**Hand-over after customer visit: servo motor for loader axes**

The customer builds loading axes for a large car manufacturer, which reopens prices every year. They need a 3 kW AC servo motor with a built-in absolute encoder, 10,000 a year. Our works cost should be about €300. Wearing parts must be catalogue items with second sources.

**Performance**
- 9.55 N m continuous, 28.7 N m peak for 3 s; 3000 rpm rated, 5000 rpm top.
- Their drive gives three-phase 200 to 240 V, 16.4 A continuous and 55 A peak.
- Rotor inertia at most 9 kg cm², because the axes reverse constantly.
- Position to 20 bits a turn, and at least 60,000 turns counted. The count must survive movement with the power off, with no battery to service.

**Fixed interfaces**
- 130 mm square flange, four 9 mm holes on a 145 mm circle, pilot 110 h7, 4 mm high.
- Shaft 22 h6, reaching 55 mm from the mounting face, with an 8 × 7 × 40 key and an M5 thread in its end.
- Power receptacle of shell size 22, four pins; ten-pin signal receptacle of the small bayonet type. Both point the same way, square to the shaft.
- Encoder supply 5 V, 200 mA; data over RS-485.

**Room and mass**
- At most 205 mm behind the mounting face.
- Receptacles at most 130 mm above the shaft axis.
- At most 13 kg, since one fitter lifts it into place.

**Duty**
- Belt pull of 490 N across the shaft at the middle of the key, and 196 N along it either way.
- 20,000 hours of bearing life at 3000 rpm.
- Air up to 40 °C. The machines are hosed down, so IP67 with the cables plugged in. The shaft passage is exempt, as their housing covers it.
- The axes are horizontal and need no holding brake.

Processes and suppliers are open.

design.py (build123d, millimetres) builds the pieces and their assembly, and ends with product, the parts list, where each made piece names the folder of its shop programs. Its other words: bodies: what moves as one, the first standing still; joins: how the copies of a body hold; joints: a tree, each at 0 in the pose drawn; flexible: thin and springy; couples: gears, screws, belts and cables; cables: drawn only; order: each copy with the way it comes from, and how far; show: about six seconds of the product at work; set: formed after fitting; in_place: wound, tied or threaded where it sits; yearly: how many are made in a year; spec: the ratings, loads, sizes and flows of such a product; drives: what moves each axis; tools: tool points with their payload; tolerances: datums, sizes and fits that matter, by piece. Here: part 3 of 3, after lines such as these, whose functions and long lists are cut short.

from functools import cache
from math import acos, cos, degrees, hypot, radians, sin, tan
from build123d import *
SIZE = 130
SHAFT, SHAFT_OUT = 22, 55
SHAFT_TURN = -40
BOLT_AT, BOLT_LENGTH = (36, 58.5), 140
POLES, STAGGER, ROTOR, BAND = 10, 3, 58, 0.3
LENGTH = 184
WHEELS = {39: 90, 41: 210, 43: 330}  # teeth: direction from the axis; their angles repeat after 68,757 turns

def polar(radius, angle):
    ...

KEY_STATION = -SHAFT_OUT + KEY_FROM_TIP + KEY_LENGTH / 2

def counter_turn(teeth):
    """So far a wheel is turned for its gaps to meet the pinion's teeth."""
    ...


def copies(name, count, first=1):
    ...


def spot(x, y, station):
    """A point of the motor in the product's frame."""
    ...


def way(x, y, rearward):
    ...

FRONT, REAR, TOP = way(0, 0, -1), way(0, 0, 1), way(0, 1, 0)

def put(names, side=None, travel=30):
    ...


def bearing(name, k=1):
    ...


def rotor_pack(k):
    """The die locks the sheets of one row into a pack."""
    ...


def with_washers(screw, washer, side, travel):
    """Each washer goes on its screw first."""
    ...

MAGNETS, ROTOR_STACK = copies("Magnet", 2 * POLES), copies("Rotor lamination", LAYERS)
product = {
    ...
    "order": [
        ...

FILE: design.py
        *[rotor_pack(k) for k in range(2)],
        {"group": "rotor", "steps": [
            put("Shaft-1"), *[put(name, REAR, 115) for name in ("Balance plate-1", "@rotor pack 1", "@rotor pack 2", "Balance plate-2")],
            *[put(name, way(*polar(1, SHAFT_TURN + STAGGER * (k // POLES - 0.5) + 360 / POLES * k), 0), 10) for k, name in enumerate(MAGNETS)],
            {"put": ["Rotor band-1"], "in_place": "wound"}, put(bearing("Rear"), REAR, 25),
        ]},
        {"group": "rear end", "steps": [
            put("Rear bracket-1"), put("Rear liner-1", FRONT, 20), put("Rear seal-1", FRONT, 20), put("Frame dowel-2", FRONT, 20), put("Base dowel-1", REAR, 10), put("Wave spring-1", FRONT, 25),
            put("Creep ring-1", FRONT, 10),
        ]},
        *[{"group": f"counter shaft {k}", "steps": [put(f"Counter shaft-{k}"), put(f"Counter magnet-{k}", REAR, 5)]} for k in (1, 2, 3)],
        {"group": "board", "steps": [put("Encoder board-1"), put("Encoder socket-1", REAR, 10)]},
        {"group": "encoder", "steps": [
            put("Encoder base-1"), *[put(bearing("Counter", k), REAR, 25) for k in range(1, 7)], *[put(f"@counter shaft {k}", REAR, 30) for k in (1, 2, 3)],
            put([f"Wheel {teeth}-1" for teeth in WHEELS], FRONT, 10),
            *[put(f"Wheel clip-{k + 1}", way(*polar(1, counter_turn(teeth) - 90), 0), 5) for k, teeth in enumerate(WHEELS)],
            # The hub screw draws both bearings onto the spring between their outer rings, and their adhesive cures under that preload
            put(bearing("Spindle", 1), REAR, 25), put("Spindle spring-1", REAR, 25), put(bearing("Spindle", 2), REAR, 25),
            put("Spindle-1", REAR, 30), put("Pinion hub-1", FRONT, 10), put("Hub screw-1", FRONT, 15),
            # With the spindle turning in its own bearings under a camera, the disc is pushed until its track runs within 0.003 (1 arc minute), and is fixed by UV adhesive
            put("Code disc-1", REAR, 5),
            # The read head is then calibrated against a master encoder, which takes out the rest of the once-a-turn error
            put("@board", REAR, 10), put(copies("Board screw", 3), REAR, 12),
        ]},
        {"group": "cap", "steps": [
            put("Encoder cap-1"), put("Signal gasket-1", TOP, 15), put(["Signal receptacle-1", "Signal insert-1", *copies("Signal pin", 10)], TOP, 20), put(copies("Signal screw", 4), TOP, 15),
        ]},
        {"group": "front end", "steps": [
            put("Front bracket-1"), put("Front liner-1", REAR, 25), put(bearing("Front"), REAR, 25), put("Bore ring-1", REAR, 10), put("Front seal-1", REAR, 25), put("Frame dowel-1", REAR, 15),
            put("@rotor", REAR, 85), put("Shaft ring-1", FRONT, 60),
        ]},
        # The frame is heated to 140 C, which leaves 0.24 of play; the stator's back is wetted with resin, and the key's round nose leads its notch in
        put("Frame-1"), put("Stator key-1", TOP, 10), put("@wound stator", FRONT, 120), put("@front end", FRONT, 200),
        put("@rear end", REAR, 40), *with_washers("Tie bolt", "Bolt washer", REAR, BOLT_LENGTH + 10),
        put("Box gasket-1", TOP, 10), put("Earth lug-1", TOP, 10), put("Earth washer-1", TOP, 10), put("Earth screw-1", TOP, 15),
        put("Power box-1", TOP, 15), *with_washers("Box screw", "Box washer", TOP, 15), put("Power gasket-1", TOP, 10),
        # The leads stand out of the port, and are soldered and sleeved with the receptacle lying beside it; one turn as it is lowered coils them in the box
        put(["Power receptacle-1", "Power insert-1", *copies("Power pin", 4)], TOP, 20), *with_washers("Power screw", "Power washer", TOP, 25),
        # The base stands 2 off its seat until the spindle, turned through the board's port, drops into the slider; only then do its screws go in
        put("Coupling slider-1", REAR, 70), put("Encoder seal-1", REAR, 70), put("@encoder", REAR, 100), put(copies("Base screw", 4), REAR, 120),
        # Phasing: direct current from U to V and W locks the rotor, and the controller stores that angle as the commutation zero
        put("Encoder plug-1", way(0, -1, 0), 10), put("Encoder seal-2", REAR, 150), put("@cap", REAR, 180), put(copies("Cap screw", 4), REAR, 210),
        put("Side label-1", way(1, 0, 0), 10), put("Cap label-1", REAR, 190), put("Key-1", way(*polar(1, SHAFT_TURN), 0), 10),
    ],
    "show": [
        {"move": {"shaft": 90}, "seconds": 0.7},
        {"move": {"shaft": 180}, "seconds": 0.7},
        {"move": {"shaft": 1260}, "seconds": 2.4},
        {"move": {"shaft": 0}, "seconds": 2.4},
    ],
    "spec": {
        "size": [SIZE, LENGTH + SHAFT_OUT, 181],
        "grams": 11500,
        "volts": 230,
        "watts": 3000,
        "ip": 67,  # but for the shaft passage and unmated receptacles
        "mates": [["Front bracket-1", "PCD 145"], ["Shaft-1", "M5"]],
        "loads": [
            {"on": "Shaft-1", "newtons": 490, "way": way(0, -1, 0), "at": spot(0, 0, KEY_STATION)},
            {"on": "Shaft-1", "newtons": 196, "way": FRONT, "at": spot(0, 0, -SHAFT_OUT)},
            {"joint": "shaft", "newton_metres": 28.7},
        ],
    },
}
